Subject: New six-axis collaborative arm

Hello,

We supply machine builders, who bolt our equipment into their own loading and assembly machines. Many now ask for an arm that can work beside people. Please design a six-axis collaborative robot arm for us, about 600 a year. It should sell in the middle of the market, so cost matters, but not above reliability.

It must carry 5 kg and reach 922 mm from the shoulder axis to the last wrist axis. Every joint should turn at 180°/s and have at least 280° of travel. The tool should return to a point within ±0.05 mm. Two fitters mount the arm by hand, so keep it under 25 kg. The machines are dusty and splashed: IP54.

The foot goes on our customers' existing plates: four M8 bolts on a 132 mm circle, with two opposite 8 mm dowels midway between bolts on the same circle. Grippers follow ISO 9409-1-50-4-M6 and have an eight-pin M12 plug. They need 24 V at 1.5 A, two digital inputs, two digital outputs, and one analogue line each way.

The control cabinet is a separate project. It gives 48 V DC and commands the arm over CAN. Plan for 260 W in usual work, and tell us what else you need from it.

People will stand within reach. The arm must stop when it touches someone, and a worker must be able to start hand guiding at the tool. Nothing may snag, wiring included. If power fails, the arm stays where it is. After an emergency stop the gripper must keep its part, and we must be able to free a trapped person without drive power.

Lastly, a fitter should be able to change any failed joint on site with hand tools.

Regards,
Purchasing, machine components

The designer's answer:

**Where the reach goes**

I split the reach into an upper arm of 425 mm, a forearm of 395 and a wrist length of 102, which makes 922. The tool face stands another 100 mm out along the last wrist axis, at a right angle to that length. At worst the payload hangs √(102² + 100²) = 143 mm beyond J4, or 963 mm from J2. Its 49 N then ask 47 N m of J2. With the links' own weight I estimate 116 N m at J2, 49 at J3 and 9 at J4.

The elbow could lie in one plane with both links. At 280° of travel the links fold to 40° apart, and tubes of 88 and 70 mm would then clear each other only about 115 mm out from the elbow axis. The joint there has a radius of just 56. So I set the links side by side. The forearm's centre line lies 127 mm from the upper arm's, which leaves 48 mm between the tubes and allows ±160°. The shoulder steps out by 135, so the forearm comes back to within 8 mm of J1's axis. The wrist steps out again by 122.

**One joint in two sizes**

Six joints of one size would be simplest to make. But a large joint weighs roughly 2.7 kg more than a small one. Three of them in the wrist, about 0.85 m out, would add 3 × 2.7 × 9.81 × 0.85 = 68 N m at J2, and 184 N m is more than the large joint gives. A third size would suit J3, which needs only 49 N m, but it brings another full set of pieces. I take two sizes, three of each, and accept an elbow heavier than it need be.

A planetary gear with one arcminute of play would move the tool by 0.28 mm, and I am allowed 0.05. I therefore buy strain wave sets, size 25 and size 14. The ratio follows from the brief. The large motor gives 1.7 N m. At 50:1 and 80% efficiency that is 68 N m, too little for J2. At 160:1 a 3,000 rpm motor turns the joint at only 112°/s. At 100:1 I get 136 N m and 180°/s.

The large rotor is 55 mm across and 23 long. Its air-gap shear at 136 N m is 1.7 / (π/2 × 0.055² × 0.023) = 15.6 kPa, and 13.3 at J2's worst hold. I expect a closed motor to bear about 16 for long, which a heat run must prove. The small gear limits its joint to 14 N m, against J4's 9.

A crossed roller bearing carries each output. The large one has a static rating of 15.1 kN on a 62 mm race: 15.1 × 62 / 2 = 468 N m of tilt, against about 120 at full reach. A braked stop tilts it with about 205 N m, under half of its rating too.

Spring-applied brakes sit on the rotor shafts. The large one's 1.8 N m holds 180 N m at the joint before friction helps. If it closes at speed, the gear's losses raise that to 1.8 × 100 / 0.8 = 225 N m; the small joint sees 44. These stops size the joints' screws. Ten M4 screws on a 98 mm circle, at about 3.75 kN each and a friction of 0.15, hold 275 N m. Eight M3 on 63 mm, at about 1.67 kN each, hold 63. Inside the joints, the screws through the flexspline hold only 225 and 40 N m, so spring pins, which shear at 370 and 92, share that load.

Each output has an absolute magnetic ring, read at two opposite points so that a shift of ring or board cancels. No joint travels more than 350°, so one turn is enough. A second ring on the rotor serves the motor.

**Castings, tubes and turned pieces**

The housings need a hollow barrel with a side port. Pressure die casting can't take the sand core that shapes this room, and milling from solid wastes most of the block. I cast them in A356 in gravity dies, with barrel walls of 4 and 3 mm and 1.5 mm of stock on the machined faces. One large housing serves J1 to J3, which makes 1,800 a year. The base and elbow are cast too.

The arms are 6061 tubes, which need no casting tool. The upper one is 88 mm across with a 4.5 mm wall and 291 long. The payload bends it by 37 N m × 0.291 m / 71,000 N m² = 0.15 mrad, or 0.11 mm at the tool. That sag repeats, so it costs accuracy but little repeatability. The tube ends are bonded and screwed to spigots 25 mm long.

Output flanges are turned from 7075. Gear cases, bearing plates and stator supports are turned from 6061, so the stator's heat can leave through aluminium. Both shafts are 42CrMo4, hardened and ground where seals run. The caps are moulded in PC-ABS.

The foot takes the given bolts and dowels. A 225 N m stop pulls the worst bolt with 2 × 225 / (4 × 0.066) = 1.7 kN, well below an M8's preload.

**A seam that lets a spanner in**

Fitters must be able to part the joints, yet screw heads outside would catch dirt and sleeves. I put hexagon heads in the seam between output flange and housing. The joint goes over the loose screws through keyholes and twists by 8° or 10°. A radial lock pin then sets its angle, and a flat spanner tightens the screws through a slot of 4.5 or 3 mm. A slit PTFE ring and a stretched rubber ring close the seam. Foam gaskets seal the caps and the base.

Each joint is built as a module on its output flange. The arm then goes together from the base upward: J1, J2, upper arm, J3, forearm with J4, J5, J6 and tool flange. Wires are plugged in before the caps close.

**Wires that twist, and three supplies**

The wires cross each joint in its hollow shaft, loose in a PTFE liner. They lie straight at mid-travel, so they twist by up to 175° each way. Over 109 mm in a small joint that is about 1,600° a metre. I reckon the CAN pair bears 1,670, so this margin is thin and needs a life test.

With one 48 V supply, an emergency stop would either drop the gripper's part or leave the brakes fed, and a motor still turning could feed them too. So I ask the cabinet for three separate 48 V rails: motors; brakes and gate drivers; logic and tool. A stop ramps the arm down and opens the first two. The third keeps the gripper closed. A hold-to-run key brings back the second rail without the first, and one brake at a time can then be lifted. J2's and J3's lift in short pulses, to let the arm sink by small steps.

With the cabinet dead, no brake could be lifted. So I also ask for a battery for the cabinet's control and the last two rails. It feeds the brakes' rail only while the key is held, or a power cut would let the arm fall. The cabinet also needs fuses and a braking resistor. The motors' fuse must pass 5.5 A lastingly and 15 A, or 720 W, for two seconds; the other two rails take 1.6 A each. The resistor must hold the motors' rail under 53 V.

Contact is sensed from motor current. Torque sensors would be finer, but they add a costly piece to six joints. A board in the tool flange makes 24 V at 1.5 A, feeds the M12 socket and reads the guiding button.

**Against the brief**

- Reach: met, 922 mm. Payload: 5 kg by calculation, to be proved by J2's heat run. The sums put the load at the tool face. J4's spare 5 N m allows its centre about 100 mm further out.
- Speed: 180°/s by calculation, to be tested at full load. Travel: met, at least 320°. The limits are the controller's; there are no hard stops, and it must also keep the links apart.
- Repeatability of ±0.05 mm: to be tested.
- Mass: met, 22 kg.
- IP54: to be tested.
- Foot and tool interfaces: met. The foot has four 9 mm holes for the M8 bolts and two 8 mm dowel holes on 132 mm; the tool flange has four M6 threads on 50 mm and a 63 mm spigot.
- Supply and CAN: met. The 260 W in usual work is to be measured.
- Gripper supply and signals: every line asked for has its pin in the socket; the 24 V at 1.5 A is to be tested.
- Holding without power: met at rest, 180 N m against 116 at J2; to be tested for a power cut in motion. A brake closing at speed loads the gears with 225 and 44 N m, over their peak limits of 204 and 36. Those limits are for everyday starts and stops, and normal stops ramp down first. For a rare emergency stop, catalogues allow such gears about 370 and 70 N m, which the supplier must confirm for these sets.
- Gripper hold and freeing a person: met, if the cabinet provides the rails, key and battery, and someone supports the arm, which can sink when J2's or J3's brake is lifted, and the loaded tool, which can drop when J4's or J5's is. The short pulses for J2's and J3's brakes are to be tried on a loaded arm.
- Stopping on contact: to be tested, as gear friction hides light touches. At 180°/s the outstretched tool does 3 m/s, so near people the cabinet's controller caps the speed at what force tests to ISO/TS 15066 allow, at a cost in cycle time.
- Hand guiding: button provided; its feel is to be tested.
- Nothing to snag: met for the arm's wiring, which is inside from the base inlet to the tool socket. The gripper's own lead stays outside, and sleeves between the links are to be tested.
- Joint change on site: met for all but J4, though J1 needs the foot off its plate and every change needs new zeroing. J4 can't be changed as a single unit: its housing is bonded to the forearm, so it is changed with the forearm or stripped in place. A flat spanner parts the seams at both ends of that piece, J3's and J4's, but the spare costs more than a joint. Purchasing must say whether that will do; if not, J4's housing needs a joint to its tube that unscrews.
- 600 a year: the processes suit it. Cost: not costed; it needs quotes for the parts and a target price from Purchasing.
- Reliability: not shown. The life of gears and bearings must be worked out for a customer's usual cycle, then proved by an endurance run.

Next:

1. Get the gear supplier's answer on emergency stops, and Purchasing's on changing J4 with the forearm; release waits for both.
2. Give the cabinet's designers the demands for the battery, the brake pulses and the speed cap. The drawings can go out before these are built, but no arm may work beside people until they are.

design.py (build123d, millimetres) builds the pieces and their assembly, and ends with product, the parts list, where each made piece names the folder of its shop programs. Its other words: bodies: what moves as one, the first standing still; joins: how the copies of a body hold; joints: a tree, each at 0 in the pose drawn; couples: gears, screws, belts and cables; order: each copy with the way it comes from, and how far; show: about six seconds of the product at work; stands: false if it is held, hung or bolted down; mounted: what a wall, door or bench holds; yearly: how many are made in a year; spec: the ratings, loads, sizes and flows of such a product; drives: what moves each axis; tools: tool points with their payload; unit: two parts of one bought reducer or screw; harnesses: wires and cables with their ends, holds and runs, cut to length. Part 1 of 3:

FILE: design.py
"""Six-axis collaborative arm: 5 kg payload, 922 mm reach, three large and three small servo joints."""
import math
from collections import defaultdict, namedtuple

from build123d import *


# ---- Axes
SHOULDER_HEIGHT = 152
SHOULDER_OFFSET = 135
UPPER_ARM = 425
ELBOW_OFFSET = 127
FOREARM = 395
WRIST_OFFSET = 122
WRIST_LENGTH = 102
TOOL_LENGTH = 100
POSE = {1: -40, 2: -123.5, 3: 79.5, 4: -44, 5: -62, 6: 0}
LIMITS = {1: (-175, 175), 2: (-265, 85), 3: (-160, 160), 4: (-265, 85), 5: (-175, 175), 6: (-175, 175)}
LOCK_ANGLE = {1: 316, 2: 280, 3: 100, 4: 308, 5: 275, 6: 275}  # where each coupling's lock pin enters its link
SPEED = 180
RATIO = 100
EFFICIENCY = 0.8
PAYLOAD = 5

# ---- Fits and threads
LEAD_IN = 0.5
SEAT_LEAD_IN = 1
EDGE = 0.3
PILOT_PLAY = 0.04
RING_PLAY = 0.02
SPIGOT_PLAY = 0.08
BOND_PLAY = 0.1
SEAM_PLAY = 0.2
BEARING_FIT = 0.008  # k5
BEARING_PLAY = 0.02  # G7
LINER_PLAY = 0.1
PIN_FIT = 0.02
STRETCH = 0.022  # seam rings and collars: the bore is drawn as moulded, the outside as fitted
SEAM_SQUEEZE = 0.15  # of a seam ring against each shoulder
SPRING_PIN_WALL, SPRING_PIN_SLIT = 0.2, 0.4  # ISO 8752: wall over diameter, and the slit as fitted
LOCK_PLAY = 0.5  # between a lock pin and the floor of its groove
SEAL_RAMP = 20  # degrees, of the cones over which the seals' lips climb onto their lands
RING_SLIT = 1.5
PITCH = {2: 0.4, 2.5: 0.45, 3: 0.5, 4: 0.7, 5: 0.8, 6: 1, 12: 1, 16: 1.5, 20: 1.5}
CLEARANCE = {2: 2.4, 2.5: 2.9, 3: 3.4, 4: 4.5, 6: 6.6, 8: 9}
CAP_HEAD = {2: (3.8, 1.5), 2.5: (4.5, 2), 3: (5.5, 2.5), 4: (7, 3), 6: (10, 5)}  # ISO 4762: head, key
BUTTON_HEAD = {2.5: (4.7, 1.4, 1.5), 3: (5.7, 1.65, 2)}  # ISO 7380: head, height, key
HEX_HEAD = {3: (5.5, 2, 6, 0.5), 4: (7, 2.8, 8, 0.8)}  # ISO 10644: flats, height, captive washer and its thickness
SUNK_HEAD = 2.24  # ISO 10642: head over thread
HEAD_SUNK = 0.3
STOCK = 1.5  # left on castings for machining
CORE_FILLET = 1.6
SHEET = 1.5
BOARD = 1.6
PEG_D, PEG_PITCH, PEG_AHEAD = 1.7, 2.5, 7.18  # of a Molex Nano-Fit socket
GROMMET_LIP = 1
WAVE_FREE, WAVE_FITTED = 3, 1.5  # the washer that preloads the rotor bearings

# ---- Base
FOOT_D = 149
FOOT_HEIGHT = 16
BASE_NECK = 4
FOOT_CIRCLE = 132
FOOT_BOLT = 8
FOOT_DOWEL = 8
POCKET_FLOOR = 19
POCKET_RADIUS = 8.5  # takes an M8 washer, ISO 7089
POCKET_ANGLE = 50
BASE_ROOM_D = (106, 103)
BASE_RECESS_D = 120
BASE_RECESS = 4.5
BASE_COVER_CIRCLE = 130
BASE_COVER = 2
BASE_GASKET_BORE = 108
EAR_SEAT = 12
INLET_HEIGHT = 34
INLET_FACE = 63
INLET_SEAT_D = 28
INLET_THREAD = 20  # M23 panel plug, M20 x 1.5
INLET_DEPTH = 14
EARTH_RADIUS = 46
EARTH_LUG = 0.8

# ---- Arms
UPPER_TUBE_D = 88
UPPER_TUBE_WALL = 4.5
UPPER_SPIGOT_D = 80
FORE_TUBE_D = 70
FORE_TUBE_WALL = 3.5
FORE_SPIGOT_D = 64
SPIGOT_LENGTH = 25
SPIGOT_WALL = 7.5
TUBE_SCREW = 4
TUBE_SCREW_INSET = 10
FORE_SCREW_ANGLES = (-40, 0, 40)  # on the side that faces the upper arm
ARM_FLANGE = 5
ARM_WEB, ARM_WEB_BORE = 1.6, 44
TIE_HOLE, TIE_RADIUS = 5, 28
COLLAR_D = 117
COLLAR_BAND = 11
COLLAR_LENGTH = 25
COLLAR_LIP = 2.5
COLLAR_LAP = 1
ELBOW_REACH = 68
ELBOW_THROAT = 12
ELBOW_FULLNESS = 2.9
ELBOW_WIDTHS = (108, 98, 85, 75, 71)
ELBOW_WALL = 4.5

# ---- Tool flange, ISO 9409-1-50-4-M6
TOOL_D = 75
TOOL_SPIGOT_D = 63
TOOL_SPIGOT = 6
TOOL_RECESS_D = 31.5
TOOL_CIRCLE = 50
TOOL_THREAD = 6
TOOL_DOWEL = 6
TOOL_FLOOR = -88
TOOL_PORT_HEIGHT = -79
BUTTON_THREAD, SOCKET_THREAD = 12, 16  # M12 x 1 and M16 x 1.5
TOOL_PORT_FACE = 35
BUTTON_SEAT_D, SOCKET_SEAT_D = 16, 22
TOOL_PORT_DEPTH = 9
BUTTON_ANGLE = 110
SOCKET_ANGLE = 215
TOOL_MARK_ANGLE, TOOL_MARK_HEIGHT = 129, -74
TOOL_BOARD_D = 50
TOOL_BOARD_CIRCLE = 40
TOOL_SPACER = 3
TOOL_SOCKETS = {"J1": ((11.5, 0), 90), "J2": ((-2, 3), 0), "J3": ((-2, 10), 0)}  # middle and turn
TOOL_LINES = [("AI", "white", 0.02), ("AO", "brown", 0.02), ("DI1", "green", 0.02), ("DI0", "yellow", 0.02),
              ("+24V", "grey", 1.5), ("DO1", "pink", 0.5), ("DO0", "blue", 0.5), ("GND", "red", 1.5)]  # M12 pins 1 to 8: net, colour, amps

# ---- Caps
CAP_WALL = 3.5
CAP_LAP = 1.5  # the cap's lip over the housing
CAP_PLAY = 0.4
CAP_ROOF = 2.5
CAP_RECESS = 1.5
CAP_DRAFT = 0.6
DISC = 0.5
GASKET = 3  # closed-cell EPDM foam, self-adhesive on one side
GASKET_FITTED = 2

# ---- Joints
PORT_FLAT, MOTOR_FLAT, SHAFT_FLAT, POST_ANGLE, BRAKE_LEAD_ANGLE = 0, 120, 240, 60, 255  # round the driver board
POLE_PAIRS, TRACK_WIDTH = 32, 3.6  # iC-MU nonius scale: the master track, and inside it one with a pair less
RING_SCREW, RING_SCREW_LENGTH, RING_SCREW_INSET = 2, 5, 1.6  # set screws of the encoder rings
ROTOR_FLATS = (90, 270)
ROTOR_HUB, ROTOR_WEB, ROTOR_RIM, ROTOR_LIP = 4, 6, 5, 4  # walls of the large rotor, the rim and its front lip with their magnets
OUTPUT_RING_SCREWS = (168, 288)  # a key reaches them between the board's parts
TIE_POST_D, TIE_POST_LENGTH, TIE_POST_SCREW, TIE_POST_ANGLE = 4.5, 47, 55, 0  # for the forearm harness


class Size:
    """One of the two joint sizes. Z runs along the axis from the output to the cap, X through the side port."""

    def __init__(s, name):
        def of(large, small):
            return large if name == "Large" else small

        s.name = name
        # Housing, cap and seam
        s.r = of(56, 38)
        s.wall = of(4, 3)
        s.seat = of(-73, -54)
        s.rim = of(44, 31)
        s.slant = of(17, 19)
        s.cap_r = s.r + 2
        s.cap_top = of(78, 64)
        s.cap_crease = of(64, 55)
        s.cap_taper = of(4, 2.5)
        s.cap_edge = of(4, 3)
        s.recess_r = of(45.5, 28.5)
        s.disc_r = of(40.5, 26)
        s.ring_r = of(58.5, 40)
        s.ring_z = of((-68.5, -61), (-49, -43.5))
        s.seam_r = s.r - 1.8
        s.slide_r = s.r - 0.8
        s.head_z = s.ring_z[0] + of(1.5, 1)
        s.front = s.ring_z[1] - 1.5
        # Keyhole coupling to the next link: a flat spanner reaches its screws between head_z and front
        s.screws = of(10, 8)
        s.screw = of(4, 3)
        s.circle = of(98, 63)
        s.grip = s.head_z - s.seat
        s.coupling_length, s.link_screw_length = of((14, 12), (12, 10))
        s.engaged = s.coupling_length - s.grip - HEX_HEAD[s.screw][3]
        s.keyhole, s.slot, s.twist = of((8.5, 4.5, 8), (6.8, 3.5, 10))
        s.spigot_d, s.spigot_wall = of((84, 6), (54, 4))
        s.spigot = of(8, 6)
        # The clamped faces hold 275 or 63 N m, against 225 or 44 in a braked stop. The lock pin, screwed through the link into a groove along the spigot, clocks them.
        s.pin = of(4, 3)
        s.lock_thread, s.lock_length, s.lock_angle = of((5, 20, 28), (4, 16, 5))
        s.dowel_length, s.dowel_angle = of((14, 72), (12, 90))
        s.port_wall = of(12, 9)
        # Output side
        s.hub = of(-62.5, -45.5)
        s.flange_back = s.hub - 1
        s.hub_d = of(56, 32)
        s.ledge_back = of(-49, -35)
        s.grease_z = s.ring_z[1] + 3.5
        s.cross_d, s.cross_bore, s.cross_race, s.cross_width = of((85, 20, 62, 18.5), (55, 11, 34, 16.5))
        s.cross_back = s.hub + s.cross_width
        # Its static rating in kN: the large one bears 468 N m of tilt, against 120 at full reach and 205 in a braked stop.
        # The small one's 2.5 mm rollers leave 1.5 of steel between their groove and the screw holes; the counterbores end 2.5 before the groove.
        s.cross_rating = of(15.1, 6.1)
        # Strain wave gear, high-torque series with the full-length cup
        s.gear_size = of(25, 14)
        s.spline_d, s.spline_width = of((85, 10), (50, 6))
        s.cup_d, s.cup_length, s.cup_room = of((63.5, 34, 66), (36, 23.5, 38))
        s.cup_hub_d, s.cup_hub = of((40, 3), (25, 2))
        s.cup_end = s.cross_back + s.cup_length
        s.gear_screws, s.gear_circle, s.gear_screw_length = of((12, 75, 45), (8, 44, 35))
        s.gear_screw_seat = s.hub + of(5, 4)
        s.cup_screws, s.cup_screw, s.cup_circle, s.cup_screw_length = of((8, 6, 30, 35), (6, 4, 18, 30))
        # Spring pins, which give to holes 0.1 out of line. They shear at 370 or 92 N m, on top of the 225 or 40 that the screws hold by friction.
        s.cup_pins, s.cup_pin_circle, s.cup_pin_length = of((4, 33, 30), (3, 19.5, 26))
        s.cup_pin_foot = s.cross_back + s.cup_hub - 0.2 - s.cup_pin_length
        s.case_d = of(102, 68)
        s.case_circle, s.case_screw_length = of((94, 55), (62, 45))
        s.case_back = s.cup_end - of(2.5, 2)
        # Hollow shaft
        s.tube_d, s.tube_bore = of((18, 15), (10, 8.4))
        s.clamp_back = s.cross_back + s.cup_hub + of(3.5, 3)
        s.liner_wall = of(0.5, 0.3)
        s.bundle, s.grommet_hole, s.grommet_d = of((3.3, 14, 18), (2, 8, 10.5))
        # Rotor shaft, seals and bearings
        s.shaft_bore = of(19, 10.8)
        s.shaft_front = s.cup_end - of(1.5, 1)
        s.cam_web = of(3.5, 2)
        s.cam_screw, s.cam_circle, s.cam_screw_length = of((3, 31, 8), (2, 18, 6))
        s.seal_bore, s.seal_d, s.seal_width = s.outer_seal = of((38, 48, 4), (22, 28, 4))
        s.seal_ramp = of(1.1, 0.9)
        s.inner_seal = (s.tube_d, *of((24, 4), (14, 3)))
        s.seal_front = s.cup_end + 1
        s.front_bearing = of((30, 42, 7), (17, 26, 5))  # 6806, 6803
        s.rear_bearing = of((25, 37, 7), (15, 24, 5))  # 6805, 6802
        s.bearing_front = s.seal_front + s.seal_width + of(1.5, 1)
        s.bearing_back = s.bearing_front + s.front_bearing[2]
        s.plate_back = s.seal_front + of(3, 2.5)
        s.front_boss_wall = of(2, 2.5)
        # Motor; the large one reaches forward over the front bearing's boss
        s.stator_d, s.stator_bore, s.rotor_bore = of((82, 56, 28), (50, 30, 16.5))
        s.stator_yoke = of(3, 2)
        s.shrink_fit, s.rotor_fit = of((0.09, 0.04), (0.07, 0.025))
        s.stack_front = s.bearing_back + of(-4, 1)
        s.stack_back = s.stack_front + of(23, 10)
        s.winding = 4
        s.support_d = of(86, 55)
        s.support_flange = s.plate_back + of(4, 3.5)
        s.support_floor = s.stack_back + s.winding + 1
        s.back_wall = of(5, 4)
        s.support_back = s.support_floor + s.back_wall
        s.rear_seat = s.support_back - WAVE_FITTED - s.rear_bearing[2]
        s.rear_boss_d = s.rear_bearing[1] + of(7, 5)
        s.lead_circle, s.lead_hole = of((71, 6.5), (43, 4.5))
        # Brake
        s.brake_d = of(64, 38)
        s.brake_back = s.support_back + of(14.5, 11)
        s.brake_bore, s.brake_flats = of((24, 22), (14.5, 13))
        s.brake_screw, s.brake_circle, s.brake_screw_length = of((3, 56, 16), (2, 32, 12))
        s.brake_screw_seat = s.support_back + s.brake_screw_length - s.back_wall
        # Board, cover plate and their standoffs
        s.post, s.post_flats, s.post_stud, s.post_circle = of((3, 5.5, 6, 73), (2.5, 4, 5, 45))
        s.posts = of((22, 7, 6), (17, 7, 6))
        s.board_z = s.support_back + s.posts[0]
        s.board_r, s.board_flat = of((49, 42), (33, 28.5))
        s.board_bore = s.tube_d + 1
        s.cover_z = s.board_z + BOARD + s.posts[1]
        s.cover_r, s.cover_arm = of((19, 9), (16, 7.5))
        s.boss_z = s.cover_z + SHEET + s.posts[2]
        s.cap_screw_seat = s.boss_z + 2
        # Encoders: the rotor's ring faces the board from below, the output's from above. Each reader's middle lies between the two tracks
        s.reader, s.pole, s.encoder_d = of(("iC-MU150", 1.5, 34.5), ("iC-MU", 1.28, 30))
        s.reader_r = POLE_PAIRS * s.pole / math.pi - TRACK_WIDTH / 2
        s.read_gap = 1.4
        s.motor_ring, s.motor_face = s.brake_back + of(1, 0.6), s.board_z - s.read_gap
        s.shaft_back = s.motor_face - 1.2
        s.output_ring_bore = of(17, 9.6)
        s.output_face = s.board_z + BOARD + s.read_gap
        s.output_ring = s.output_face + 4
        s.tube_back = s.output_ring
        # Sockets: the middle of the pins as the board's flat that they lie at, and how far out and across
        power, control = of(((30, -17), (32, -25)), ((23, -10), (21, -16)))
        s.sockets = {"J1": (SHAFT_FLAT, *power), "J5": (SHAFT_FLAT, *control), "J2": (PORT_FLAT, *power), "J6": (PORT_FLAT, *control),
                     "J3": (MOTOR_FLAT, of(28.5, 21.5), 0), "J7": (MOTOR_FLAT, *of((37.5, 17), (24, 10.5))), "J4": (SHAFT_FLAT, *of((37, 19), (22, 17)))}
        # Wire ways and cut lengths
        s.wire_r, s.wire_top = of((47.5, 14), (31.5, 12))
        s.lead_pitch = of(1.8, 1.25)
        s.twist_length, s.plug_reach = of((142, 29), (109, 22))
        s.shaft_leads, s.motor_leads, s.brake_lead = of(((49, 55), (8, 39, 50), 50), ((40, 38), (7, 50, 45), 50))
        # N m: the motor's lasting torque, the gear's mean and peak limits, and what the joint gives.
        # Stretched out level with the payload, J2 holds up to 116, J3 49 and J4 9.
        s.motor_torque, s.gear_mean, s.gear_peak = of((1.7, 140, 204), (0.3, 14, 36))
        s.rated = round(min(s.motor_torque * RATIO * EFFICIENCY, s.gear_mean))
        s.peak = of(150, 28)


LARGE, SMALL = Size("Large"), Size("Small")
SIZE = {1: LARGE, 2: LARGE, 3: LARGE, 4: SMALL, 5: SMALL, 6: SMALL}

Housing = namedtuple("Housing", "size port port_r blend grease_angle mark_angle lock_angle")
LARGE_HOUSING = Housing(LARGE, SHOULDER_OFFSET + LARGE.seat, LARGE.r, 4.5, 108, 172, LOCK_ANGLE[2])
WRIST_1_HOUSING = Housing(SMALL, 51, FORE_TUBE_D / 2, 8, 270, LOCK_ANGLE[4], None)
WRIST_2_HOUSING = Housing(SMALL, 42, SMALL.r, 3.5, 180, LOCK_ANGLE[5], None)
WRIST_3_HOUSING = Housing(SMALL, WRIST_LENGTH + SMALL.seat, SMALL.r, 5, 180, LOCK_ANGLE[6], LOCK_ANGLE[5])
CASTING = {1: LARGE_HOUSING, 2: LARGE_HOUSING, 3: LARGE_HOUSING, 4: WRIST_1_HOUSING, 5: WRIST_2_HOUSING, 6: WRIST_3_HOUSING}
BLEND_SPREAD = 0.35
GREASE_PLUG = 3
# The arm is mastered upright, at -54, -90, 0, -90, 0 and 0 degrees: a two-pin gauge then enters each housing's zero mark
# and the one in its flange (J1 to J3) or the socket of its lock pin (J4 to J6).
ZERO_MARK = 2
FLANGE_MARK_ANGLE = 280
SPACER_MARK_ANGLE = 180

BASE_HEIGHT = SHOULDER_HEIGHT + LARGE.seat
ELBOW_FACE = ELBOW_OFFSET + LARGE.seat
SPACER_SEAT = WRIST_2_HOUSING.port - WRIST_OFFSET
SPACER_TURN = -12  # its two screw circles lie between each other
SPACER_GRIP = SMALL.link_screw_length - SMALL.engaged
UPPER_TUBE_LENGTH = UPPER_ARM - 2 * (LARGE_HOUSING.port + ARM_FLANGE)
FORE_TUBE_LENGTH = FOREARM - ELBOW_REACH - WRIST_1_HOUSING.port

SIDE = Plane((0, 0, 0), x_dir=(0, 0, 1), z_dir=(1, 0, 0))
UPRIGHT = (Align.CENTER, Align.CENTER, Align.MIN)
HANGING = (Align.CENTER, Align.CENTER, Align.MAX)


# ======== Sketches and hole patterns

def polar(r, angle):
    return r * math.cos(math.radians(angle)), r * math.sin(math.radians(angle))


def circle_of(count, d, start=0):
    return [polar(d / 2, start + 360 * k / count) for k in range(count)]


def chamfered(corners):
    """A half section from corners (r, z); a third figure is that corner's chamfer."""
    points = []
    for before, (r, z, *size), after in zip(corners[-1:] + corners[:-1], corners, corners[1:] + corners[:1]):
        for other in (before, after) if size else ():
            share = size[0] / math.dist((r, z), other[:2])
            points.append((r + (other[0] - r) * share, z + (other[1] - z) * share))
        if not size:
            points.append((r, z))
    return points


def section(corners):
    with BuildSketch(Plane.XZ, mode=Mode.PRIVATE) as sketch:
        with BuildLine():
            Polyline(chamfered(corners), close=True)
        make_face()
    return sketch.sketch


def ring_section(bore, d, z0, z1):
    return section([(bore / 2, z0), (d / 2, z0), (d / 2, z1), (bore / 2, z1)])


def disc_on(plane, d):
    with BuildSketch(plane, mode=Mode.PRIVATE) as sketch:
        Circle(d / 2)
    return sketch.sketch


# Mouths are planes whose Z points out of the hole. kind: drill, tap, ream or flat (a counterbore).
Holes = namedtuple("Holes", "name kind d depth mouths through sink", defaults=(False, 0))


def from_above(z, points):
    return [Plane((x, y, z)) for x, y in points]


def from_below(z, points):
    return [Plane((x, y, z), x_dir=(1, 0, 0), z_dir=(0, 0, -1)) for x, y in points]


def from_outside(r, z, angles, frame=Plane.XY):
    return [Plane(frame.location * Rot(0, 0, a) * Pos(r, 0, z) * SIDE.location) for a in angles]


def on_face(face, points):
    return [Plane(face.location * Pos(x, y)) for x, y in points]


def thread_depth(d, engaged):
    return round(engaged + 1.6 * PITCH[d], 1)


def drilled_depth(holes):
    """Depth of the drill's full diameter under a blind thread or reamed seat."""
    return round(holes.depth + (1.6 * PITCH[holes.d] if holes.kind == "tap" else 0.7), 1)


def drill_size(holes):
    return {"tap": holes.d - PITCH.get(holes.d, 0), "ream": round(holes.d - 0.2, 1)}.get(holes.kind, holes.d)


def cut_holes(patterns):
    for holes in patterns:
        with Locations(*holes.mouths):
            Cylinder(holes.d / 2, holes.depth, align=HANGING, mode=Mode.SUBTRACT)
            if holes.kind in ("tap", "ream") and not holes.through:
                Cylinder(drill_size(holes) / 2, drilled_depth(holes), align=HANGING, mode=Mode.SUBTRACT)
            if holes.sink:
                with Locations((0, 0, 1)):
                    Cone(1, holes.sink / 2 + 1, holes.sink / 2, rotation=(0, 0, 45), align=HANGING, mode=Mode.SUBTRACT)


def coupling_points(s, turn=0):
    return circle_of(s.screws, s.circle, 180 / s.screws + turn)


def dowel_points(s):
    return [polar(s.circle / 2, s.dowel_angle)]


def case_dowel_points(s):
    return [polar(s.case_circle / 2, s.dowel_angle)]


def case_points(s):
    return circle_of(s.screws, s.case_circle, 180 / s.screws)


def gear_points(s):
    return circle_of(s.gear_screws, s.gear_circle)


def cup_points(s):
    return circle_of(s.cup_screws, s.cup_circle)


def cup_pin_points(s):
    return circle_of(s.cup_pins, s.cup_pin_circle, 180 / s.cup_screws)


def cam_points(s):
    return circle_of(4, s.cam_circle)


def brake_points(s):
    return circle_of(3, s.brake_circle, 30)


def post_points(s):
    return circle_of(3, s.post_circle, POST_ANGLE)


TIE_POST_POINTS = [polar(SMALL.wire_r, TIE_POST_ANGLE)]


def clearance_holes(name, screw, z0, z1, points):
    """Through holes, drilled from z0 to z1."""
    return Holes(name, "drill", CLEARANCE[screw], abs(z1 - z0), (from_below if z0 < z1 else from_above)(z0, points), True)


def clocking_hole(s, z0, z1):
    """It takes the dowel of the piece next to it, so that the drive stacks up one way only."""
    return Holes("dowel hole", "drill", s.pin + 0.1, z1 - z0, from_below(z0, case_dowel_points(s)), True)


def zero_mark(r, z, angle):
    return Holes("zero mark", "drill", ZERO_MARK, 1.5, from_outside(r, z, [angle]))


def lock_mouth(s, face, angle, r):
    return from_outside(r, -s.spigot / 2, [angle], face)


def lock_groove_size(s):
    """Width, the radius at which the flanks end, and the floor's distance from the coupling face."""
    return s.pin + PIN_FIT, s.r - HEAD_SUNK - s.lock_length, (s.spigot - s.pin) / 2 - LOCK_PLAY


def cut_lock_groove(s, face_z, angle):
    """Open to the spigot's tip, so that the pin sets the angle and leaves the height to the clamped faces."""
    width, inner, floor = lock_groove_size(s)
    with BuildSketch(Plane.XY.offset(face_z - floor), mode=Mode.PRIVATE) as groove:
        SlotCenterPoint(polar(s.spigot_d / 2, angle), polar(inner, angle), width)
    extrude(groove.sketch, s.spigot, dir=(0, 0, -1), mode=Mode.SUBTRACT)


def port_holes(s, face, lock_angle, r=None):
    """The threads by which a link takes a flange, and the seat of its lock pin; without an angle, of a dowel."""
    threads = Holes("coupling threads", "tap", s.screw, thread_depth(s.screw, s.engaged), on_face(face, coupling_points(s)))
    if lock_angle is None:
        return [threads, Holes("dowel seat", "ream", s.pin - PIN_FIT, s.dowel_length / 2, on_face(face, dowel_points(s)))]
    r = r or s.r
    mouth = lock_mouth(s, face, lock_angle, r)
    return [threads, Holes("lock pin thread", "tap", s.lock_thread, thread_depth(s.lock_thread, s.lock_thread + HEAD_SUNK + max(r - s.r, 0)), mouth),
            Holes("lock pin seat", "ream", s.pin + PIN_FIT, r - s.spigot_d / 2 + 0.5, mouth, True)]


# ======== Base

def base_body(below=0, above=0):
    """The flared foot, solid; below and above: stock for machining."""
    with BuildPart(mode=Mode.PRIVATE) as body:
        revolve(section([(0, -below), (FOOT_D / 2, -below), (FOOT_D / 2, 1), (FOOT_D / 2 - 0.5, FOOT_HEIGHT), (LARGE.r + 0.15, BASE_HEIGHT - BASE_NECK),
                         (LARGE.r - 0.04 * above, BASE_HEIGHT + above), (0, BASE_HEIGHT + above)]), Axis.Z)
    return body.part


def pocket_outline(radius=POCKET_RADIUS, flank=30):
    """One bolt pocket on +X: flank end, tangent point, apex, tangent point, flank end."""
    tx, ty = polar(radius, 90 + POCKET_ANGLE)
    fx, fy = polar(flank, POCKET_ANGLE)
    x = FOOT_CIRCLE / 2
    return [(x + tx + fx, ty + fy), (x + tx, ty), (x - radius, 0), (x + tx, -ty), (x + tx + fx, -ty - fy)]


BASE_CEILING = BASE_HEIGHT - LARGE.port_wall
INLET = from_outside(INLET_FACE, INLET_HEIGHT, [90])[0]
EARTH_POINT = polar(EARTH_RADIUS, 180)
BASE_COVER_D = BASE_RECESS_D - 0.6
BASE_COVER_Z = BASE_RECESS - BASE_COVER
EAR_ANGLE = 22.5
BASE_COVER_POINTS = circle_of(4, BASE_COVER_CIRCLE, EAR_ANGLE)


def eared(d, width):
    """A disc with four ears, whose screws lie outside the gasket."""
    with BuildSketch(mode=Mode.PRIVATE) as sketch:
        Circle(d / 2)
        with PolarLocations(0, 2, EAR_ANGLE, 180):
            SlotCenterToCenter(BASE_COVER_CIRCLE, width)
    return sketch.sketch


def base_room(below=0):
    with BuildPart(mode=Mode.PRIVATE) as room:
        revolve(section([(0, -below), (BASE_ROOM_D[0] / 2 + 0.03 * below, -below), (BASE_ROOM_D[1] / 2, BASE_CEILING), (0, BASE_CEILING)]), Axis.Z)
        fillet(room.faces().sort_by(Axis.Z)[-1].edges(), CORE_FILLET)
    return room.part


def base_holes():
    return [Holes("floor bolt holes", "drill", CLEARANCE[FOOT_BOLT], POCKET_FLOOR, from_below(0, circle_of(4, FOOT_CIRCLE, 45)), True),
            Holes("floor dowel holes", "ream", FOOT_DOWEL, 9, from_below(0, circle_of(2, FOOT_CIRCLE))),
            Holes("cover threads", "tap", 3, thread_depth(3, 8 - BASE_COVER), from_below(BASE_RECESS, BASE_COVER_POINTS)),
            Holes("earth thread", "tap", 4, LARGE.port_wall, from_above(BASE_HEIGHT, [EARTH_POINT]), True),
            *port_holes(LARGE, Plane.XY.offset(BASE_HEIGHT), LOCK_ANGLE[1], LARGE.r + 1),
            Holes("inlet thread", "tap", INLET_THREAD, INLET_DEPTH, [INLET], True)]


def make_base():
    with BuildPart() as base:
        add(base_body())
        with BuildSketch(mode=Mode.PRIVATE) as pocket:
            with BuildLine():
                a, b, apex, c, d = pocket_outline()
                ThreePointArc(b, apex, c)
                Polyline(c, d, a, b)
            make_face()
        with BuildSketch(Plane.XY.offset(POCKET_FLOOR)):
            with PolarLocations(0, 4, 45):
                add(pocket.sketch)
        extrude(amount=BASE_HEIGHT, dir=(0, 0, 1), mode=Mode.SUBTRACT)
        add(base_room(), mode=Mode.SUBTRACT)
        extrude(eared(BASE_RECESS_D - 1, EAR_SEAT), BASE_RECESS, mode=Mode.SUBTRACT)
        Cylinder(BASE_RECESS_D / 2, BASE_RECESS + GASKET_FITTED, align=UPRIGHT, mode=Mode.SUBTRACT)
        add(port_bore(LARGE, Plane.XY.offset(BASE_HEIGHT)), mode=Mode.SUBTRACT)
        extrude(disc_on(INLET, INLET_SEAT_D), FOOT_D / 2 - INLET_FACE, mode=Mode.SUBTRACT)
        cut_holes(base_holes())
    return base.part


def make_base_cover():
    with BuildPart() as cover:
        extrude(eared(BASE_COVER_D, EAR_SEAT - 1), BASE_COVER)
        cut_holes([clearance_holes("screw holes", 3, 0, BASE_COVER, BASE_COVER_POINTS)])
    return cover.part


def make_base_gasket():
    with BuildPart() as gasket:
        revolve(ring_section(BASE_GASKET_BORE, BASE_COVER_D, 0, GASKET), Axis.Z)
    return gasket.part


# ======== Housings and caps

def port_bore(s, face):
    """The bore that centres a flange's spigot, with its lead-in."""
    r, depth = s.spigot_d / 2, s.port_wall + 0.01
    with BuildPart(mode=Mode.PRIVATE) as bore:
        revolve(section([(0, -depth), (r, -depth), (r, -LEAD_IN), (r + LEAD_IN, 0), (0, 0)]), Axis.Z)
    return face.location * bore.part


def rim_plane(s, lift=0):
    return Plane(Pos(0, 0, s.rim) * Rot(0, -s.slant, 0)).offset(lift)


def blended_tee(r, z0, z1, port, blend):
    """A barrel and a side port of one diameter, joined by a blend that widens toward the flanks."""
    crown, web, half = r + blend, blend + BLEND_SPREAD * r, math.sqrt(0.5)
    past = 2 * crown - web

    def across(*corners):
        return Solid.extrude(Face(Wire.make_polygon([(x, -2 * r, z) for x, z in corners])), (0, 4 * r, 0))

    def mantle(plane, length):
        return Solid.make_cylinder(r, length, plane).faces().filter_by(GeomType.CYLINDER)[0]

    ends = [Plane((0, 0, z), x_dir=(-1, 0, 0), z_dir=(0, 0, 1)) for z in (z0, z1)] + [SIDE.offset(port)]
    skin = [Face(Wire.make_circle(r, plane)) for plane in ends]
    skin += (mantle(ends[0], z1 - z0) - across((0, -web), (2 * r, -past), (2 * r, past), (0, web))).faces()
    skin += (mantle(SIDE, port) - across((web, 0), (past, 2 * r), (-r, 2 * r), (-r, -2 * r), (past, -2 * r))).faces()
    for y in (r, -r):
        flank = [Edge.make_line((0, y, -web), (0, y, web))]
        for up in (1, -1):
            net = [[(w, v, up * reach), (w, v, up * w), (reach, v, up * w)] for w, v, reach in ((r, 0, crown), (r, y, crown), (0, y, web))]
            skin.append(Face.make_bezier_surface(net, [[a * b for a in (1, half, 1)] for b in (1, half, 1)]))
            flank.append(Edge.make_bezier(*net[2], weights=[1, half, 1]))
        skin.append(Face(Wire(flank)))
    return Solid(Shell(skin)).fix()


def housing_body(h, stock=0):
    """The solid outside of a housing; stock is added to the faces that are machined."""
    s = h.size
    with BuildPart(mode=Mode.PRIVATE) as body:
        if h is WRIST_1_HOUSING:
            with Locations((0, 0, s.front - stock)):
                Cylinder(s.r, s.cap_top - s.front, rotation=(0, 0, 180), align=UPRIGHT)
            extrude(disc_on(SIDE, 2 * h.port_r), h.port + stock)
            fillet(body.edges().filter_by(GeomType.BSPLINE), h.blend)
            extrude(disc_on(SIDE.offset(h.port), FORE_SPIGOT_D - BOND_PLAY + 2 * stock), SPIGOT_LENGTH + stock)
            if not stock:
                chamfer(body.faces().sort_by(Axis.X)[-1].edges(), LEAD_IN)
        else:
            add(blended_tee(s.r, s.front - stock, s.cap_top, h.port + stock, h.blend))
        split(bisect_by=rim_plane(s, CAP_LAP + stock), keep=Keep.BOTTOM)
    return body.part


def housing_room(h):
    """What the sand core leaves inside a housing."""
    s, floor = h.size, h.size.ledge_back + STOCK
    with BuildPart(mode=Mode.PRIVATE) as room:
        extrude(disc_on(SIDE, 2 * (h.port_r - s.wall - 1)), h.port - s.port_wall)
        fillet(room.faces().sort_by(Axis.X)[-1].edges(), 2 * CORE_FILLET)
        split(bisect_by=Plane.XY.offset(floor + 2 * CORE_FILLET))
        with Locations((0, 0, floor)):
            Cylinder(s.r - s.wall, s.cap_top - floor, rotation=(0, 0, 180), align=UPRIGHT)
        fillet(room.faces().sort_by(Axis.Z)[0].edges(), CORE_FILLET)
        if h is WRIST_1_HOUSING:
            extrude(disc_on(SIDE, FORE_SPIGOT_D - 2 * SPIGOT_WALL), h.port + SPIGOT_LENGTH + 2 * STOCK)
    return room.part


def fore_screw_mouths(r, x, turn=0):
    return from_outside(r, x, [a + turn for a in FORE_SCREW_ANGLES], SIDE)


def grease_mouth(h):
    return from_outside(h.size.r, h.size.grease_z, [h.grease_angle])


def housing_holes(h):
    s = h.size
    holes = [Holes("gear case threads", "tap", s.screw, s.ledge_back - s.front, from_below(s.front, case_points(s)), True),
             Holes("grease port", "tap", GREASE_PLUG, s.r - s.cross_d / 2 + 0.5, grease_mouth(h), True), zero_mark(s.r, s.grease_z - 1, h.mark_angle),
             Holes("case dowel seat", "ream", s.pin - PIN_FIT, s.ledge_back - s.front, from_below(s.front, case_dowel_points(s)), True)]
    if h is WRIST_1_HOUSING:
        return holes + [Holes("tube threads", "tap", TUBE_SCREW, SPIGOT_WALL + 0.5, fore_screw_mouths(FORE_SPIGOT_D / 2, h.port + TUBE_SCREW_INSET, 180), True)]
    return holes + port_holes(s, SIDE.offset(h.port), h.lock_angle)


def case_seat_d(s):
    return s.case_d + 0.6


def make_housing(h):
    s = h.size
    with BuildPart() as housing:
        add(housing_body(h))
        add(housing_room(h), mode=Mode.SUBTRACT)
        revolve(ring_section(2 * s.seam_r, 2 * s.ring_r, s.front, s.ring_z[1]), Axis.Z, mode=Mode.SUBTRACT)
        revolve(section([(0, s.front), (s.cross_d / 2, s.front), (s.cross_d / 2, s.ledge_back, SEAT_LEAD_IN),
                         (case_seat_d(s) / 2, s.ledge_back), (case_seat_d(s) / 2, s.ledge_back + 2 * STOCK), (0, s.ledge_back + 2 * STOCK)]), Axis.Z, mode=Mode.SUBTRACT)
        if h is not WRIST_1_HOUSING:
            add(port_bore(s, SIDE.offset(h.port)), mode=Mode.SUBTRACT)
        cut_holes(housing_holes(h))
    return housing.part


def make_large_housing():
    return make_housing(LARGE_HOUSING)


def make_wrist_1_housing():
    return make_housing(WRIST_1_HOUSING)


def make_wrist_2_housing():
    return make_housing(WRIST_2_HOUSING)


def make_wrist_3_housing():
    return make_housing(WRIST_3_HOUSING)


def cap_section(s, wall=0, roof=0):
    """The cap's outside, or with wall and roof its inside; the skirt runs on down to z = 0."""
    lean, top = math.tan(math.radians(CAP_DRAFT)), s.cap_top - roof
    shoulder = s.cap_r - s.cap_taper - roof
    with BuildSketch(Plane.XZ, mode=Mode.PRIVATE) as sketch:
        with BuildLine():
            Polyline((0, 0), (s.cap_r - wall + lean * s.rim, 0), (s.cap_r - wall - lean * (s.cap_crease - s.rim), s.cap_crease), (shoulder, top),
                     (s.recess_r, top), (s.disc_r + 0.3, top - CAP_RECESS), (0, top - CAP_RECESS), close=True)
        make_face()
        fillet(sketch.vertices().sort_by_distance((shoulder, top, 0))[0], max(s.cap_edge - roof, 1.2))
    return sketch.sketch


def well_d(s):
    return BUTTON_HEAD[s.post][0] + 0.7


def cap_outside(s):
    """The solid cap with its three screw wells."""
    with BuildPart(mode=Mode.PRIVATE) as outside:
        revolve(cap_section(s), Axis.Z)
        with Locations(*from_above(s.cap_screw_seat, post_points(s))):
            Cone(well_d(s) / 2, well_d(s) / 2 + 0.2, s.cap_top - s.cap_screw_seat, align=UPRIGHT, mode=Mode.SUBTRACT)
        cut_holes([clearance_holes("screw holes", s.post, s.boss_z, s.cap_screw_seat, post_points(s))])
    return outside.part


def cap_inside(s):
    """The room under the cap with the step for the gasket, less the three bosses."""
    with BuildPart(mode=Mode.PRIVATE) as inside:
        lean = math.tan(math.radians(CAP_DRAFT))
        Cone(s.r + CAP_PLAY + lean * s.rim, s.r + CAP_PLAY - lean * (s.cap_top - s.rim), s.cap_top, align=UPRIGHT)
        split(bisect_by=rim_plane(s, CAP_LAP + GASKET_FITTED), keep=Keep.BOTTOM)
        revolve(cap_section(s, CAP_WALL, CAP_ROOF), Axis.Z)
        with Locations(*from_above(s.boss_z, post_points(s))):
            Cone(well_d(s) / 2 + 1.8, well_d(s) / 2 + 2.1, s.cap_top - s.boss_z, align=UPRIGHT, mode=Mode.SUBTRACT)
    return inside.part


def make_cap(s):
    with BuildPart() as cap:
        add(cap_outside(s))
        add(cap_inside(s), mode=Mode.SUBTRACT)
        split(bisect_by=rim_plane(s))
    return cap.part


def make_cap_disc(s):
    with BuildPart() as disc:
        Cylinder(s.disc_r, DISC, align=UPRIGHT)
    return disc.part


def gasket_axes(s):
    """Half axes of the outer and the inner ellipse."""
    return [(r / math.cos(math.radians(s.slant)), r) for r in (s.r - 0.2, s.r - s.wall - 0.2)]


def make_gasket(s):
    outer, inner = gasket_axes(s)
    with BuildPart() as gasket:
        with BuildSketch():
            Ellipse(*outer)
            Ellipse(*inner, mode=Mode.SUBTRACT)
        extrude(amount=GASKET)
    return gasket.part


def seam_ring_profile(s):
    """It closes the slit sliding ring onto flange and housing, and its greased flanks seal on their shoulders."""
    z0, z1, seat = s.ring_z[0] - SEAM_SQUEEZE, s.ring_z[1] + SEAM_SQUEEZE, s.slide_r * (1 - STRETCH)
    return [(seat, z0), (s.ring_r, z0, 0.8), (s.ring_r, z1, 0.8), (seat, z1)]


def make_seam_ring(s):
    with BuildPart() as ring:
        revolve(section(seam_ring_profile(s)), Axis.Z)
    return ring.part



def sliding_ring_profile(s):
    bore, z0, z1 = s.seam_r + 0.05, s.ring_z[0] + SEAM_PLAY, s.ring_z[1] - SEAM_PLAY
    return [(bore, z0), (s.slide_r, z0), (s.slide_r, z1), (bore, z1)]


def make_sliding_ring(s):
    """Slit, so that it is wound into its groove once the coupling is tight."""
    with BuildPart() as ring:
        revolve(section(sliding_ring_profile(s)), Axis.Z)
        with Locations((s.seam_r, 0, s.ring_z[0])):
            Box(6, RING_SLIT, s.ring_z[1] - s.ring_z[0], align=UPRIGHT, mode=Mode.SUBTRACT)
    return ring.part


def output_flange_profile(s):
    spigot, tip, hollow, boss = (s.spigot_d - SPIGOT_PLAY) / 2, s.seat - s.spigot, s.spigot_d / 2 - s.spigot_wall, s.circle / 2 - 2 * s.screw
    return [(s.grommet_hole / 2, s.seat), (hollow, s.seat), (hollow, tip, EDGE), (spigot, tip, LEAD_IN), (spigot, s.seat),
            (s.r, s.seat, EDGE), (s.r, s.ring_z[0], EDGE), (s.seam_r, s.ring_z[0]), (s.seam_r, s.head_z, 0.2),
            (boss, s.head_z), (boss, s.flange_back, EDGE), (s.hub_d / 2, s.flange_back), (s.hub_d / 2, s.hub), (s.cross_bore / 2, s.hub, EDGE),
            (s.cross_bore / 2, s.seat + SHEET), (s.grommet_hole / 2, s.seat + SHEET)]


def output_flange_holes(s):
    return [Holes("keyholes", "drill", s.keyhole, s.grip, from_above(s.head_z, coupling_points(s, s.twist)), True),
            Holes("flexspline threads", "tap", s.cup_screw, s.hub - s.seat, from_above(s.hub, cup_points(s)), True),
            Holes("flexspline pin holes", "drill", s.pin, s.hub - s.seat, from_above(s.hub, cup_pin_points(s)), True),
            *([zero_mark(s.r, s.seat + 2.3, FLANGE_MARK_ANGLE)] if s is LARGE else [])]


def make_output_flange(s):
    with BuildPart() as flange:
        revolve(section(output_flange_profile(s)), Axis.Z)
        with BuildSketch(Plane.XY.offset(s.seat)):
            with BuildLine(mode=Mode.PRIVATE):
                travel = CenterArc((0, 0), s.circle / 2, 180 / s.screws, s.twist)
            with PolarLocations(0, s.screws):
                SlotArc(travel, s.slot)
        extrude(amount=s.grip + 0.5, dir=(0, 0, 1), mode=Mode.SUBTRACT)
        cut_lock_groove(s, s.seat, s.lock_angle)
        cut_holes(output_flange_holes(s))
    return flange.part


SPACER_FACE = Plane(Pos(0, 0, SMALL.seat) * Rot(0, 0, SPACER_TURN))


def wrist_spacer_profile():
    s = SMALL
    spigot, tip, hollow, floor = (s.spigot_d - SPIGOT_PLAY) / 2, SPACER_SEAT - s.spigot, s.spigot_d / 2 - 2, s.seat - s.spigot - 0.5
    return [(hollow, tip), (spigot, tip, LEAD_IN), (spigot, SPACER_SEAT), (s.r, SPACER_SEAT, EDGE), (s.r, s.seat, EDGE),
            (s.spigot_d / 2, s.seat, LEAD_IN), (s.spigot_d / 2, floor), (hollow, floor)]


def wrist_spacer_holes():
    s, heads = SMALL, SPACER_SEAT + SPACER_GRIP
    return [Holes("counterbores", "flat", CAP_HEAD[s.screw][0] + 0.5, s.seat - heads, from_above(s.seat, coupling_points(s))),
            *port_holes(s, SPACER_FACE, LOCK_ANGLE[4] - SPACER_TURN), clearance_holes("screw holes", s.screw, SPACER_SEAT, heads, coupling_points(s)),
            Holes("dowel hole", "ream", s.pin + PIN_FIT, s.dowel_length / 2 + 0.5, from_below(SPACER_SEAT, dowel_points(s))),
            zero_mark(s.r, SPACER_SEAT + 2, SPACER_MARK_ANGLE)]


def make_wrist_spacer():
    with BuildPart() as spacer:
        revolve(section(wrist_spacer_profile()), Axis.Z)
        cut_holes(wrist_spacer_holes())
    return spacer.part


def gear_case_profile(s):
    bore, spline_front = s.cup_room / 2, s.cup_end - s.spline_width
    return [(s.cross_d / 2, s.ledge_back, LEAD_IN), (s.case_d / 2, s.ledge_back, EDGE), (s.case_d / 2, s.case_back, EDGE), (s.spline_d / 2, s.case_back, LEAD_IN),
            (s.spline_d / 2, spline_front), (bore, spline_front), (bore, s.cross_back), (s.cross_d / 2, s.cross_back)]


def gear_case_holes(s):
    return [clearance_holes("case screw holes", s.screw, s.ledge_back, s.case_back, case_points(s)), clocking_hole(s, s.ledge_back, s.case_back),
            clearance_holes("gear screw holes", s.screw, s.cross_back, s.cup_end - s.spline_width, gear_points(s))]


def make_gear_case(s):
    with BuildPart() as case:
        revolve(section(gear_case_profile(s)), Axis.Z)
        cut_holes(gear_case_holes(s))
    return case.part


def ramp(rise):
    return round(rise / math.tan(math.radians(SEAL_RAMP)), 2)


def tube_rounds(s):
    """The ground rounds as diameter, from and to: pilot, seal land, encoder seat. The cone between the last two keeps a loose ring off the readers."""
    seat, seat_start = s.output_ring_bore - RING_PLAY, s.output_face - 0.1
    return [(s.cross_bore - PILOT_PLAY, s.hub - 3, s.cross_back + s.cup_hub), (s.tube_d, s.clamp_back, seat_start - ramp((s.tube_d - seat) / 2)),
            (seat, seat_start, s.tube_back - ramp(EDGE))]


def hollow_shaft_profile(s, stock=0):
    """Its tube is hardened and ground for the inner seal, whose lip comes on over two cones."""
    (pilot, front, clamp), (tube, _, land_end), (ring_seat, seat_start, seat_end) = ((d / 2 + stock, z0, z1) for d, z0, z1 in tube_rounds(s))
    return [(s.tube_bore / 2, front), (pilot, front, LEAD_IN + stock), (pilot, clamp), (s.cup_hub_d / 2, clamp, EDGE), (s.cup_hub_d / 2, s.clamp_back, EDGE),
            (tube, s.clamp_back), (tube, land_end - ramp(stock)), (ring_seat, seat_start - ramp(stock)),
            (ring_seat, seat_end - ramp(stock)), (ring_seat - stock - EDGE, s.tube_back), (s.tube_bore / 2, s.tube_back)]


def hollow_shaft_holes(s):
    return [clearance_holes("flexspline screw holes", s.cup_screw, s.cross_back + s.cup_hub, s.clamp_back, cup_points(s))]


def make_hollow_shaft(s):
    with BuildPart() as shaft:
        revolve(section(hollow_shaft_profile(s)), Axis.Z)
        cut_holes(hollow_shaft_holes(s))
    return shaft.part


def liner_span(s):
    return s.seat + SHEET + GROMMET_LIP, s.cover_z - GROMMET_LIP - 0.5

def make_cable_liner(s):
    """A PTFE sleeve that keeps the twisting wires off the steel. It slides into the shaft, and the two grommets shut it in."""
    with BuildPart() as liner:
        revolve(ring_section(s.tube_bore - LINER_PLAY - 2 * s.liner_wall, s.tube_bore - LINER_PLAY, *liner_span(s)), Axis.Z)
    return liner.part


def bearing_plate_profile(s):
    seat, spigot = (s.front_bearing[1] + BEARING_PLAY) / 2, (s.stator_d - s.shrink_fit - PILOT_PLAY) / 2
    back, seal_back = s.bearing_front + 1, s.seal_front + s.seal_width
    return [(s.spline_d / 2, s.case_back, LEAD_IN), (s.case_d / 2, s.case_back, EDGE), (s.case_d / 2, s.plate_back, EDGE), (spigot, s.plate_back),
            (spigot, back, LEAD_IN), (seat + s.front_boss_wall, back), (seat + s.front_boss_wall, s.bearing_back, EDGE), (seat, s.bearing_back, LEAD_IN),
            (seat, s.bearing_front), (seat - 1.3, s.bearing_front), (seat - 1.3, seal_back), (s.seal_d / 2, seal_back),
            (s.seal_d / 2, s.seal_front, LEAD_IN), (s.spline_d / 2, s.seal_front)]


def plate_trough(s):
    """Inner and outer diameter, floor and top of the room for the large motor's front coil ends."""
    return s.stator_bore + 1, s.stator_d - 4, s.stack_front - s.winding - 1, s.bearing_front + 1


def bearing_plate_holes(s):
    return [clearance_holes("case screw holes", s.screw, s.case_back, s.plate_back, case_points(s)),
            Holes("dowel seat", "ream", s.pin - PIN_FIT, s.plate_back - s.case_back, from_below(s.case_back, case_dowel_points(s)), True),
            *([Holes("tie post thread", "tap", s.screw, s.plate_back - s.case_back, from_below(s.case_back, TIE_POST_POINTS), True)] if s is SMALL else [])]


def make_bearing_plate(s):
    with BuildPart() as plate:
        revolve(section(bearing_plate_profile(s)), Axis.Z)
        if s is LARGE:
            revolve(ring_section(*plate_trough(s)), Axis.Z, mode=Mode.SUBTRACT)
        cut_holes(bearing_plate_holes(s))
    return plate.part


def journals(s):
    """The ground rounds as diameter, from and to: seal land, front bearing, rotor, rear bearing."""
    return [(s.seal_bore, s.shaft_front, s.bearing_front - 0.6 - ramp(s.seal_ramp)), (s.front_bearing[0] + BEARING_FIT, s.bearing_front, s.bearing_back - 0.1),
            (s.rotor_bore + s.rotor_fit, s.bearing_back - 0.1, s.rear_seat), (s.rear_bearing[0] + BEARING_FIT, s.rear_seat, s.rear_seat + s.rear_bearing[2])]


def rotor_shaft_profile(s, stock=0):
    """Its hardened head enters the outer seal by a cone, and holds the inner one."""
    land, front, rotor, rear = (d / 2 + stock for d, *_ in journals(s))
    tail, rear_end, head_back = (s.brake_bore - PILOT_PLAY) / 2, s.rear_seat + s.rear_bearing[2] + 0.5, s.bearing_front - 0.6
    seal, seal_back, shoulder = s.inner_seal[1] / 2, s.shaft_front + s.inner_seal[2] + 0.2, s.front_bearing[0] / 2 + 1
    return [(s.shaft_bore / 2, seal_back), (seal, seal_back), (seal, s.shaft_front, EDGE), (land, s.shaft_front, EDGE + stock),
            (land, head_back - ramp(s.seal_ramp + stock)), (s.seal_bore / 2 - s.seal_ramp, head_back), (shoulder, head_back), (shoulder, s.bearing_front), (front, s.bearing_front),
            (front, s.bearing_back - 0.6), (rotor, s.bearing_back - 0.1), (rotor, s.rear_seat, 0.2 + stock), (rear, s.rear_seat), (rear, rear_end - LEAD_IN - stock),
            (tail, rear_end), (tail, s.shaft_back, EDGE), (s.shaft_bore / 2, s.shaft_back)]


def rotor_shaft_holes(s):
    return [Holes("wave generator threads", "tap", s.cam_screw, thread_depth(s.cam_screw, s.cam_screw_length - s.cam_web), from_below(s.shaft_front, cam_points(s)))]


def flats_width(s):
    return s.brake_flats - PILOT_PLAY


def make_rotor_shaft(s):
    with BuildPart() as shaft:
        revolve(section(rotor_shaft_profile(s)), Axis.Z)
        with BuildSketch(Plane.XY.offset(s.support_back + 1)):
            with PolarLocations(flats_width(s) / 2, 2, ROTOR_FLATS[0]):
                Rectangle(5, s.brake_bore, align=(Align.MIN, Align.CENTER))
        extrude(amount=s.board_z - s.support_back, mode=Mode.SUBTRACT)
        cut_holes(rotor_shaft_holes(s))
    return shaft.part


def stator_support_profile(s):
    """The rear bearing floats in a through bore, against a wave washer under the brake."""
    bore, seat = (s.stator_d - s.shrink_fit) / 2, (s.rear_bearing[1] + BEARING_PLAY) / 2
    return [(bore, s.plate_back, LEAD_IN), (s.case_d / 2, s.plate_back, EDGE), (s.case_d / 2, s.support_flange, EDGE), (s.support_d / 2, s.support_flange),
            (s.support_d / 2, s.support_back, LEAD_IN), (seat, s.support_back), (seat, s.rear_seat, LEAD_IN),
            (s.stator_d / 2 - 1, s.rear_seat), (s.stator_d / 2 - 1, s.stack_back), (bore, s.stack_back)]


def winding_trough(s):
    """Inner and outer diameter of the room for the coils' ends, round the rear bearing's boss."""
    return s.rear_boss_d, s.stator_d - 2.4


def stator_support_holes(s):
    wall, screws = s.back_wall, case_points(s) + (TIE_POST_POINTS if s is SMALL else [])
    return [clearance_holes("case screw holes", s.screw, s.plate_back, s.support_flange, screws), clocking_hole(s, s.plate_back, s.support_flange),
            Holes("brake threads", "tap", s.brake_screw, wall, from_above(s.support_back, brake_points(s)), True),
            Holes("standoff threads", "tap", s.post, wall, from_above(s.support_back, post_points(s)), True),
            Holes("motor lead hole", "drill", s.lead_hole, wall, from_above(s.support_back, [polar(s.lead_circle / 2, MOTOR_FLAT)]), True)]


def make_stator_support(s):
    with BuildPart() as support:
        revolve(section(stator_support_profile(s)), Axis.Z)
        revolve(ring_section(*winding_trough(s), s.rear_seat, s.support_floor), Axis.Z, mode=Mode.SUBTRACT)
        cut_holes(stator_support_holes(s))
    return support.part


def make_driver_board(s):
    """Round, with three flats that let the wires pass."""
    with BuildPart() as board:
        with BuildSketch():
            Circle(s.board_r)
            RegularPolygon(s.board_flat, 3, major_radius=False, rotation=POST_ANGLE, mode=Mode.INTERSECT)
            Circle(s.board_bore / 2, mode=Mode.SUBTRACT)
            with Locations(*post_points(s)):
                Circle(s.post / 2 + 0.1, mode=Mode.SUBTRACT)
            for flat, out, across in (s.sockets["J1"], s.sockets["J2"]) if s is SMALL else ():
                with Locations(Rot(0, 0, flat) * Pos(out, across + PEG_AHEAD)), GridLocations(PEG_PITCH, 0, 2, 1):
                    Circle(PEG_D / 2, mode=Mode.SUBTRACT)
        extrude(amount=BOARD)
    return board.part


def make_cover_plate(s):
    """Slotted, so that it comes off the wires with their plug on."""
    with BuildPart() as plate:
        with BuildSketch() as outline:
            Circle(s.cover_r)
            with PolarLocations(s.post_circle / 4, 3, POST_ANGLE):
                SlotCenterToCenter(s.post_circle / 2, s.cover_arm)
            fillet([v for v in outline.vertices() if math.isclose(math.hypot(v.X, v.Y), s.cover_r) and abs(v.Y) > 0.1], 3)
            Circle(s.grommet_hole / 2, mode=Mode.SUBTRACT)
            Rectangle(2 * s.cover_r, s.bundle, align=(Align.MIN, Align.CENTER), mode=Mode.SUBTRACT)
        extrude(amount=SHEET)
        cut_holes([clearance_holes("standoff holes", s.post, 0, SHEET, post_points(s))])
    return plate.part


# ======== Upper arm, elbow and forearm

UPPER_SCREW_ANGLES = [360 * k / LARGE.screws for k in range(LARGE.screws)]


def arm_flange_profile():
    """Open, so that the harness is drawn through with its plugs on; it is tied to the web."""
    s, spigot, top, bore = LARGE, (UPPER_SPIGOT_D - BOND_PLAY) / 2, ARM_FLANGE + SPIGOT_LENGTH, UPPER_SPIGOT_D / 2 - SPIGOT_WALL
    pilot = (s.spigot_d - SPIGOT_PLAY) / 2
    return [(ARM_WEB_BORE / 2, -s.spigot, LEAD_IN), (pilot, -s.spigot, LEAD_IN), (pilot, 0), (s.r, 0, EDGE), (s.r, ARM_FLANGE, LEAD_IN), (spigot, ARM_FLANGE),
            (spigot, top, 1), (bore, top, LEAD_IN), (bore, ARM_WEB - s.spigot), (ARM_WEB_BORE / 2, ARM_WEB - s.spigot, LEAD_IN)]


def arm_flange_holes():
    s = LARGE
    return [clearance_holes("coupling holes", s.screw, 0, ARM_FLANGE, coupling_points(s)),
            Holes("tie hole", "drill", TIE_HOLE, ARM_WEB, from_below(-s.spigot, [(TIE_RADIUS, 0)]), True),
            Holes("tube threads", "tap", TUBE_SCREW, SPIGOT_WALL + 0.5, from_outside(UPPER_SPIGOT_D / 2, ARM_FLANGE + TUBE_SCREW_INSET, UPPER_SCREW_ANGLES), True)]


def make_arm_flange():
    with BuildPart() as flange:
        revolve(section(arm_flange_profile()), Axis.Z)
        cut_lock_groove(LARGE, 0, LARGE_HOUSING.lock_angle)
        cut_holes(arm_flange_holes())
    return flange.part


Tube = namedtuple("Tube", "d wall socket length angles")
UPPER_TUBE = Tube(UPPER_TUBE_D, UPPER_TUBE_WALL, UPPER_SPIGOT_D, UPPER_TUBE_LENGTH, UPPER_SCREW_ANGLES)
FORE_TUBE = Tube(FORE_TUBE_D, FORE_TUBE_WALL, FORE_SPIGOT_D, FORE_TUBE_LENGTH, FORE_SCREW_ANGLES)


def tube_profile(t):
    r, bore, socket, deep = t.d / 2, t.d / 2 - t.wall, t.socket / 2, SPIGOT_LENGTH + 1
    return [(socket, 0, LEAD_IN), (r, 0, EDGE), (r, t.length, EDGE), (socket, t.length, LEAD_IN), (socket, t.length - deep), (bore, t.length - deep), (bore, deep), (socket, deep)]


def tube_holes(t):
    mouths = [m for z in (TUBE_SCREW_INSET, t.length - TUBE_SCREW_INSET) for m in from_outside(t.d / 2, z, t.angles)]
    return [Holes("screw holes", "drill", CLEARANCE[TUBE_SCREW], t.wall, mouths, True, SUNK_HEAD * TUBE_SCREW + 2 * HEAD_SUNK)]


def make_tube(t):
    with BuildPart() as tube:
        revolve(section(tube_profile(t)), Axis.Z)
        cut_holes(tube_holes(t))
    return tube.part


def make_upper_arm_tube():
    return make_tube(UPPER_TUBE)


def make_forearm_tube():
    return make_tube(FORE_TUBE)


def collar_profile():
    band, neck = (r * (1 - STRETCH) for r in (LARGE.r, UPPER_TUBE_D / 2))
    return [(band, 0), (COLLAR_D / 2, 0, 0.8), (COLLAR_D / 2, COLLAR_BAND, 1), (UPPER_TUBE_D / 2 + COLLAR_LIP, COLLAR_LENGTH), (neck, COLLAR_LENGTH),
            (neck, COLLAR_LENGTH - 3), (band, COLLAR_BAND - 0.5)]


def make_collar():
    with BuildPart() as collar:
        revolve(section(collar_profile()), Axis.Z)
    return collar.part


def elbow_sections(hollow=False):
    """Ovals that fan out from the J3 face to the forearm, between the tight throat and the sweep of the back."""
    ovals = []
    for angle, width in zip(range(0, 91, 15), (2 * LARGE.r, *ELBOW_WIDTHS, FORE_TUBE_D)):
        c, n = polar(1, angle)
        throat = Vector(ELBOW_REACH - ELBOW_THROAT * c, 0, ELBOW_FACE - (ELBOW_FACE - FORE_TUBE_D / 2) * n)
        swell = (abs(c) ** ELBOW_FULLNESS + n ** ELBOW_FULLNESS) ** (-1 / ELBOW_FULLNESS)
        back = Vector(ELBOW_REACH - (ELBOW_REACH + LARGE.r) * c * swell, 0, ELBOW_FACE - (ELBOW_FACE + FORE_TUBE_D / 2) * n * swell)
        end_wall = (FORE_TUBE_D - FORE_SPIGOT_D) / 2 + SPIGOT_WALL - 0.5
        wall = ELBOW_WALL + (end_wall - ELBOW_WALL) * (angle / 90) ** 6 if hollow else 0
        across = throat - back
        with BuildSketch(Plane((throat + back) / 2, x_dir=across, z_dir=across.cross(Vector(0, -1, 0))), mode=Mode.PRIVATE) as oval:
            if angle in (0, 90):
                Circle(width / 2 - wall)
            else:
                Ellipse(across.length / 2 - wall, width / 2 - wall)
        ovals.append(oval.sketch)
    return ovals


def elbow_body(stock=0):
    with BuildPart(mode=Mode.PRIVATE) as body:
        loft(elbow_sections())
        extrude(disc_on(SIDE.offset(ELBOW_REACH), FORE_SPIGOT_D - BOND_PLAY + 2 * stock), SPIGOT_LENGTH + stock)
        if not stock:
            chamfer(body.faces().sort_by(Axis.X)[-1].edges(), LEAD_IN)
    return body.part


def elbow_room():
    with BuildPart(mode=Mode.PRIVATE) as room:
        loft(elbow_sections(hollow=True))
        split(bisect_by=Plane.XY.offset(ELBOW_FACE - LARGE.port_wall), keep=Keep.BOTTOM)
        fillet(room.faces().filter_by(Plane.XY).sort_by(Axis.Z)[-1].edges(), CORE_FILLET)
        extrude(disc_on(SIDE.offset(ELBOW_REACH - 0.2), FORE_SPIGOT_D - 2 * SPIGOT_WALL), SPIGOT_LENGTH + 2 * STOCK)
    return room.part


def elbow_holes():
    return [*port_holes(LARGE, Plane.XY.offset(ELBOW_FACE), LOCK_ANGLE[3]),
            Holes("tube threads", "tap", TUBE_SCREW, SPIGOT_WALL + 0.5, fore_screw_mouths(FORE_SPIGOT_D / 2, ELBOW_REACH + TUBE_SCREW_INSET), True)]


def make_elbow():
    with BuildPart() as elbow:
        add(elbow_body())
        add(elbow_room(), mode=Mode.SUBTRACT)
        add(port_bore(LARGE, Plane.XY.offset(ELBOW_FACE)), mode=Mode.SUBTRACT)
        cut_holes(elbow_holes())
    return elbow.part
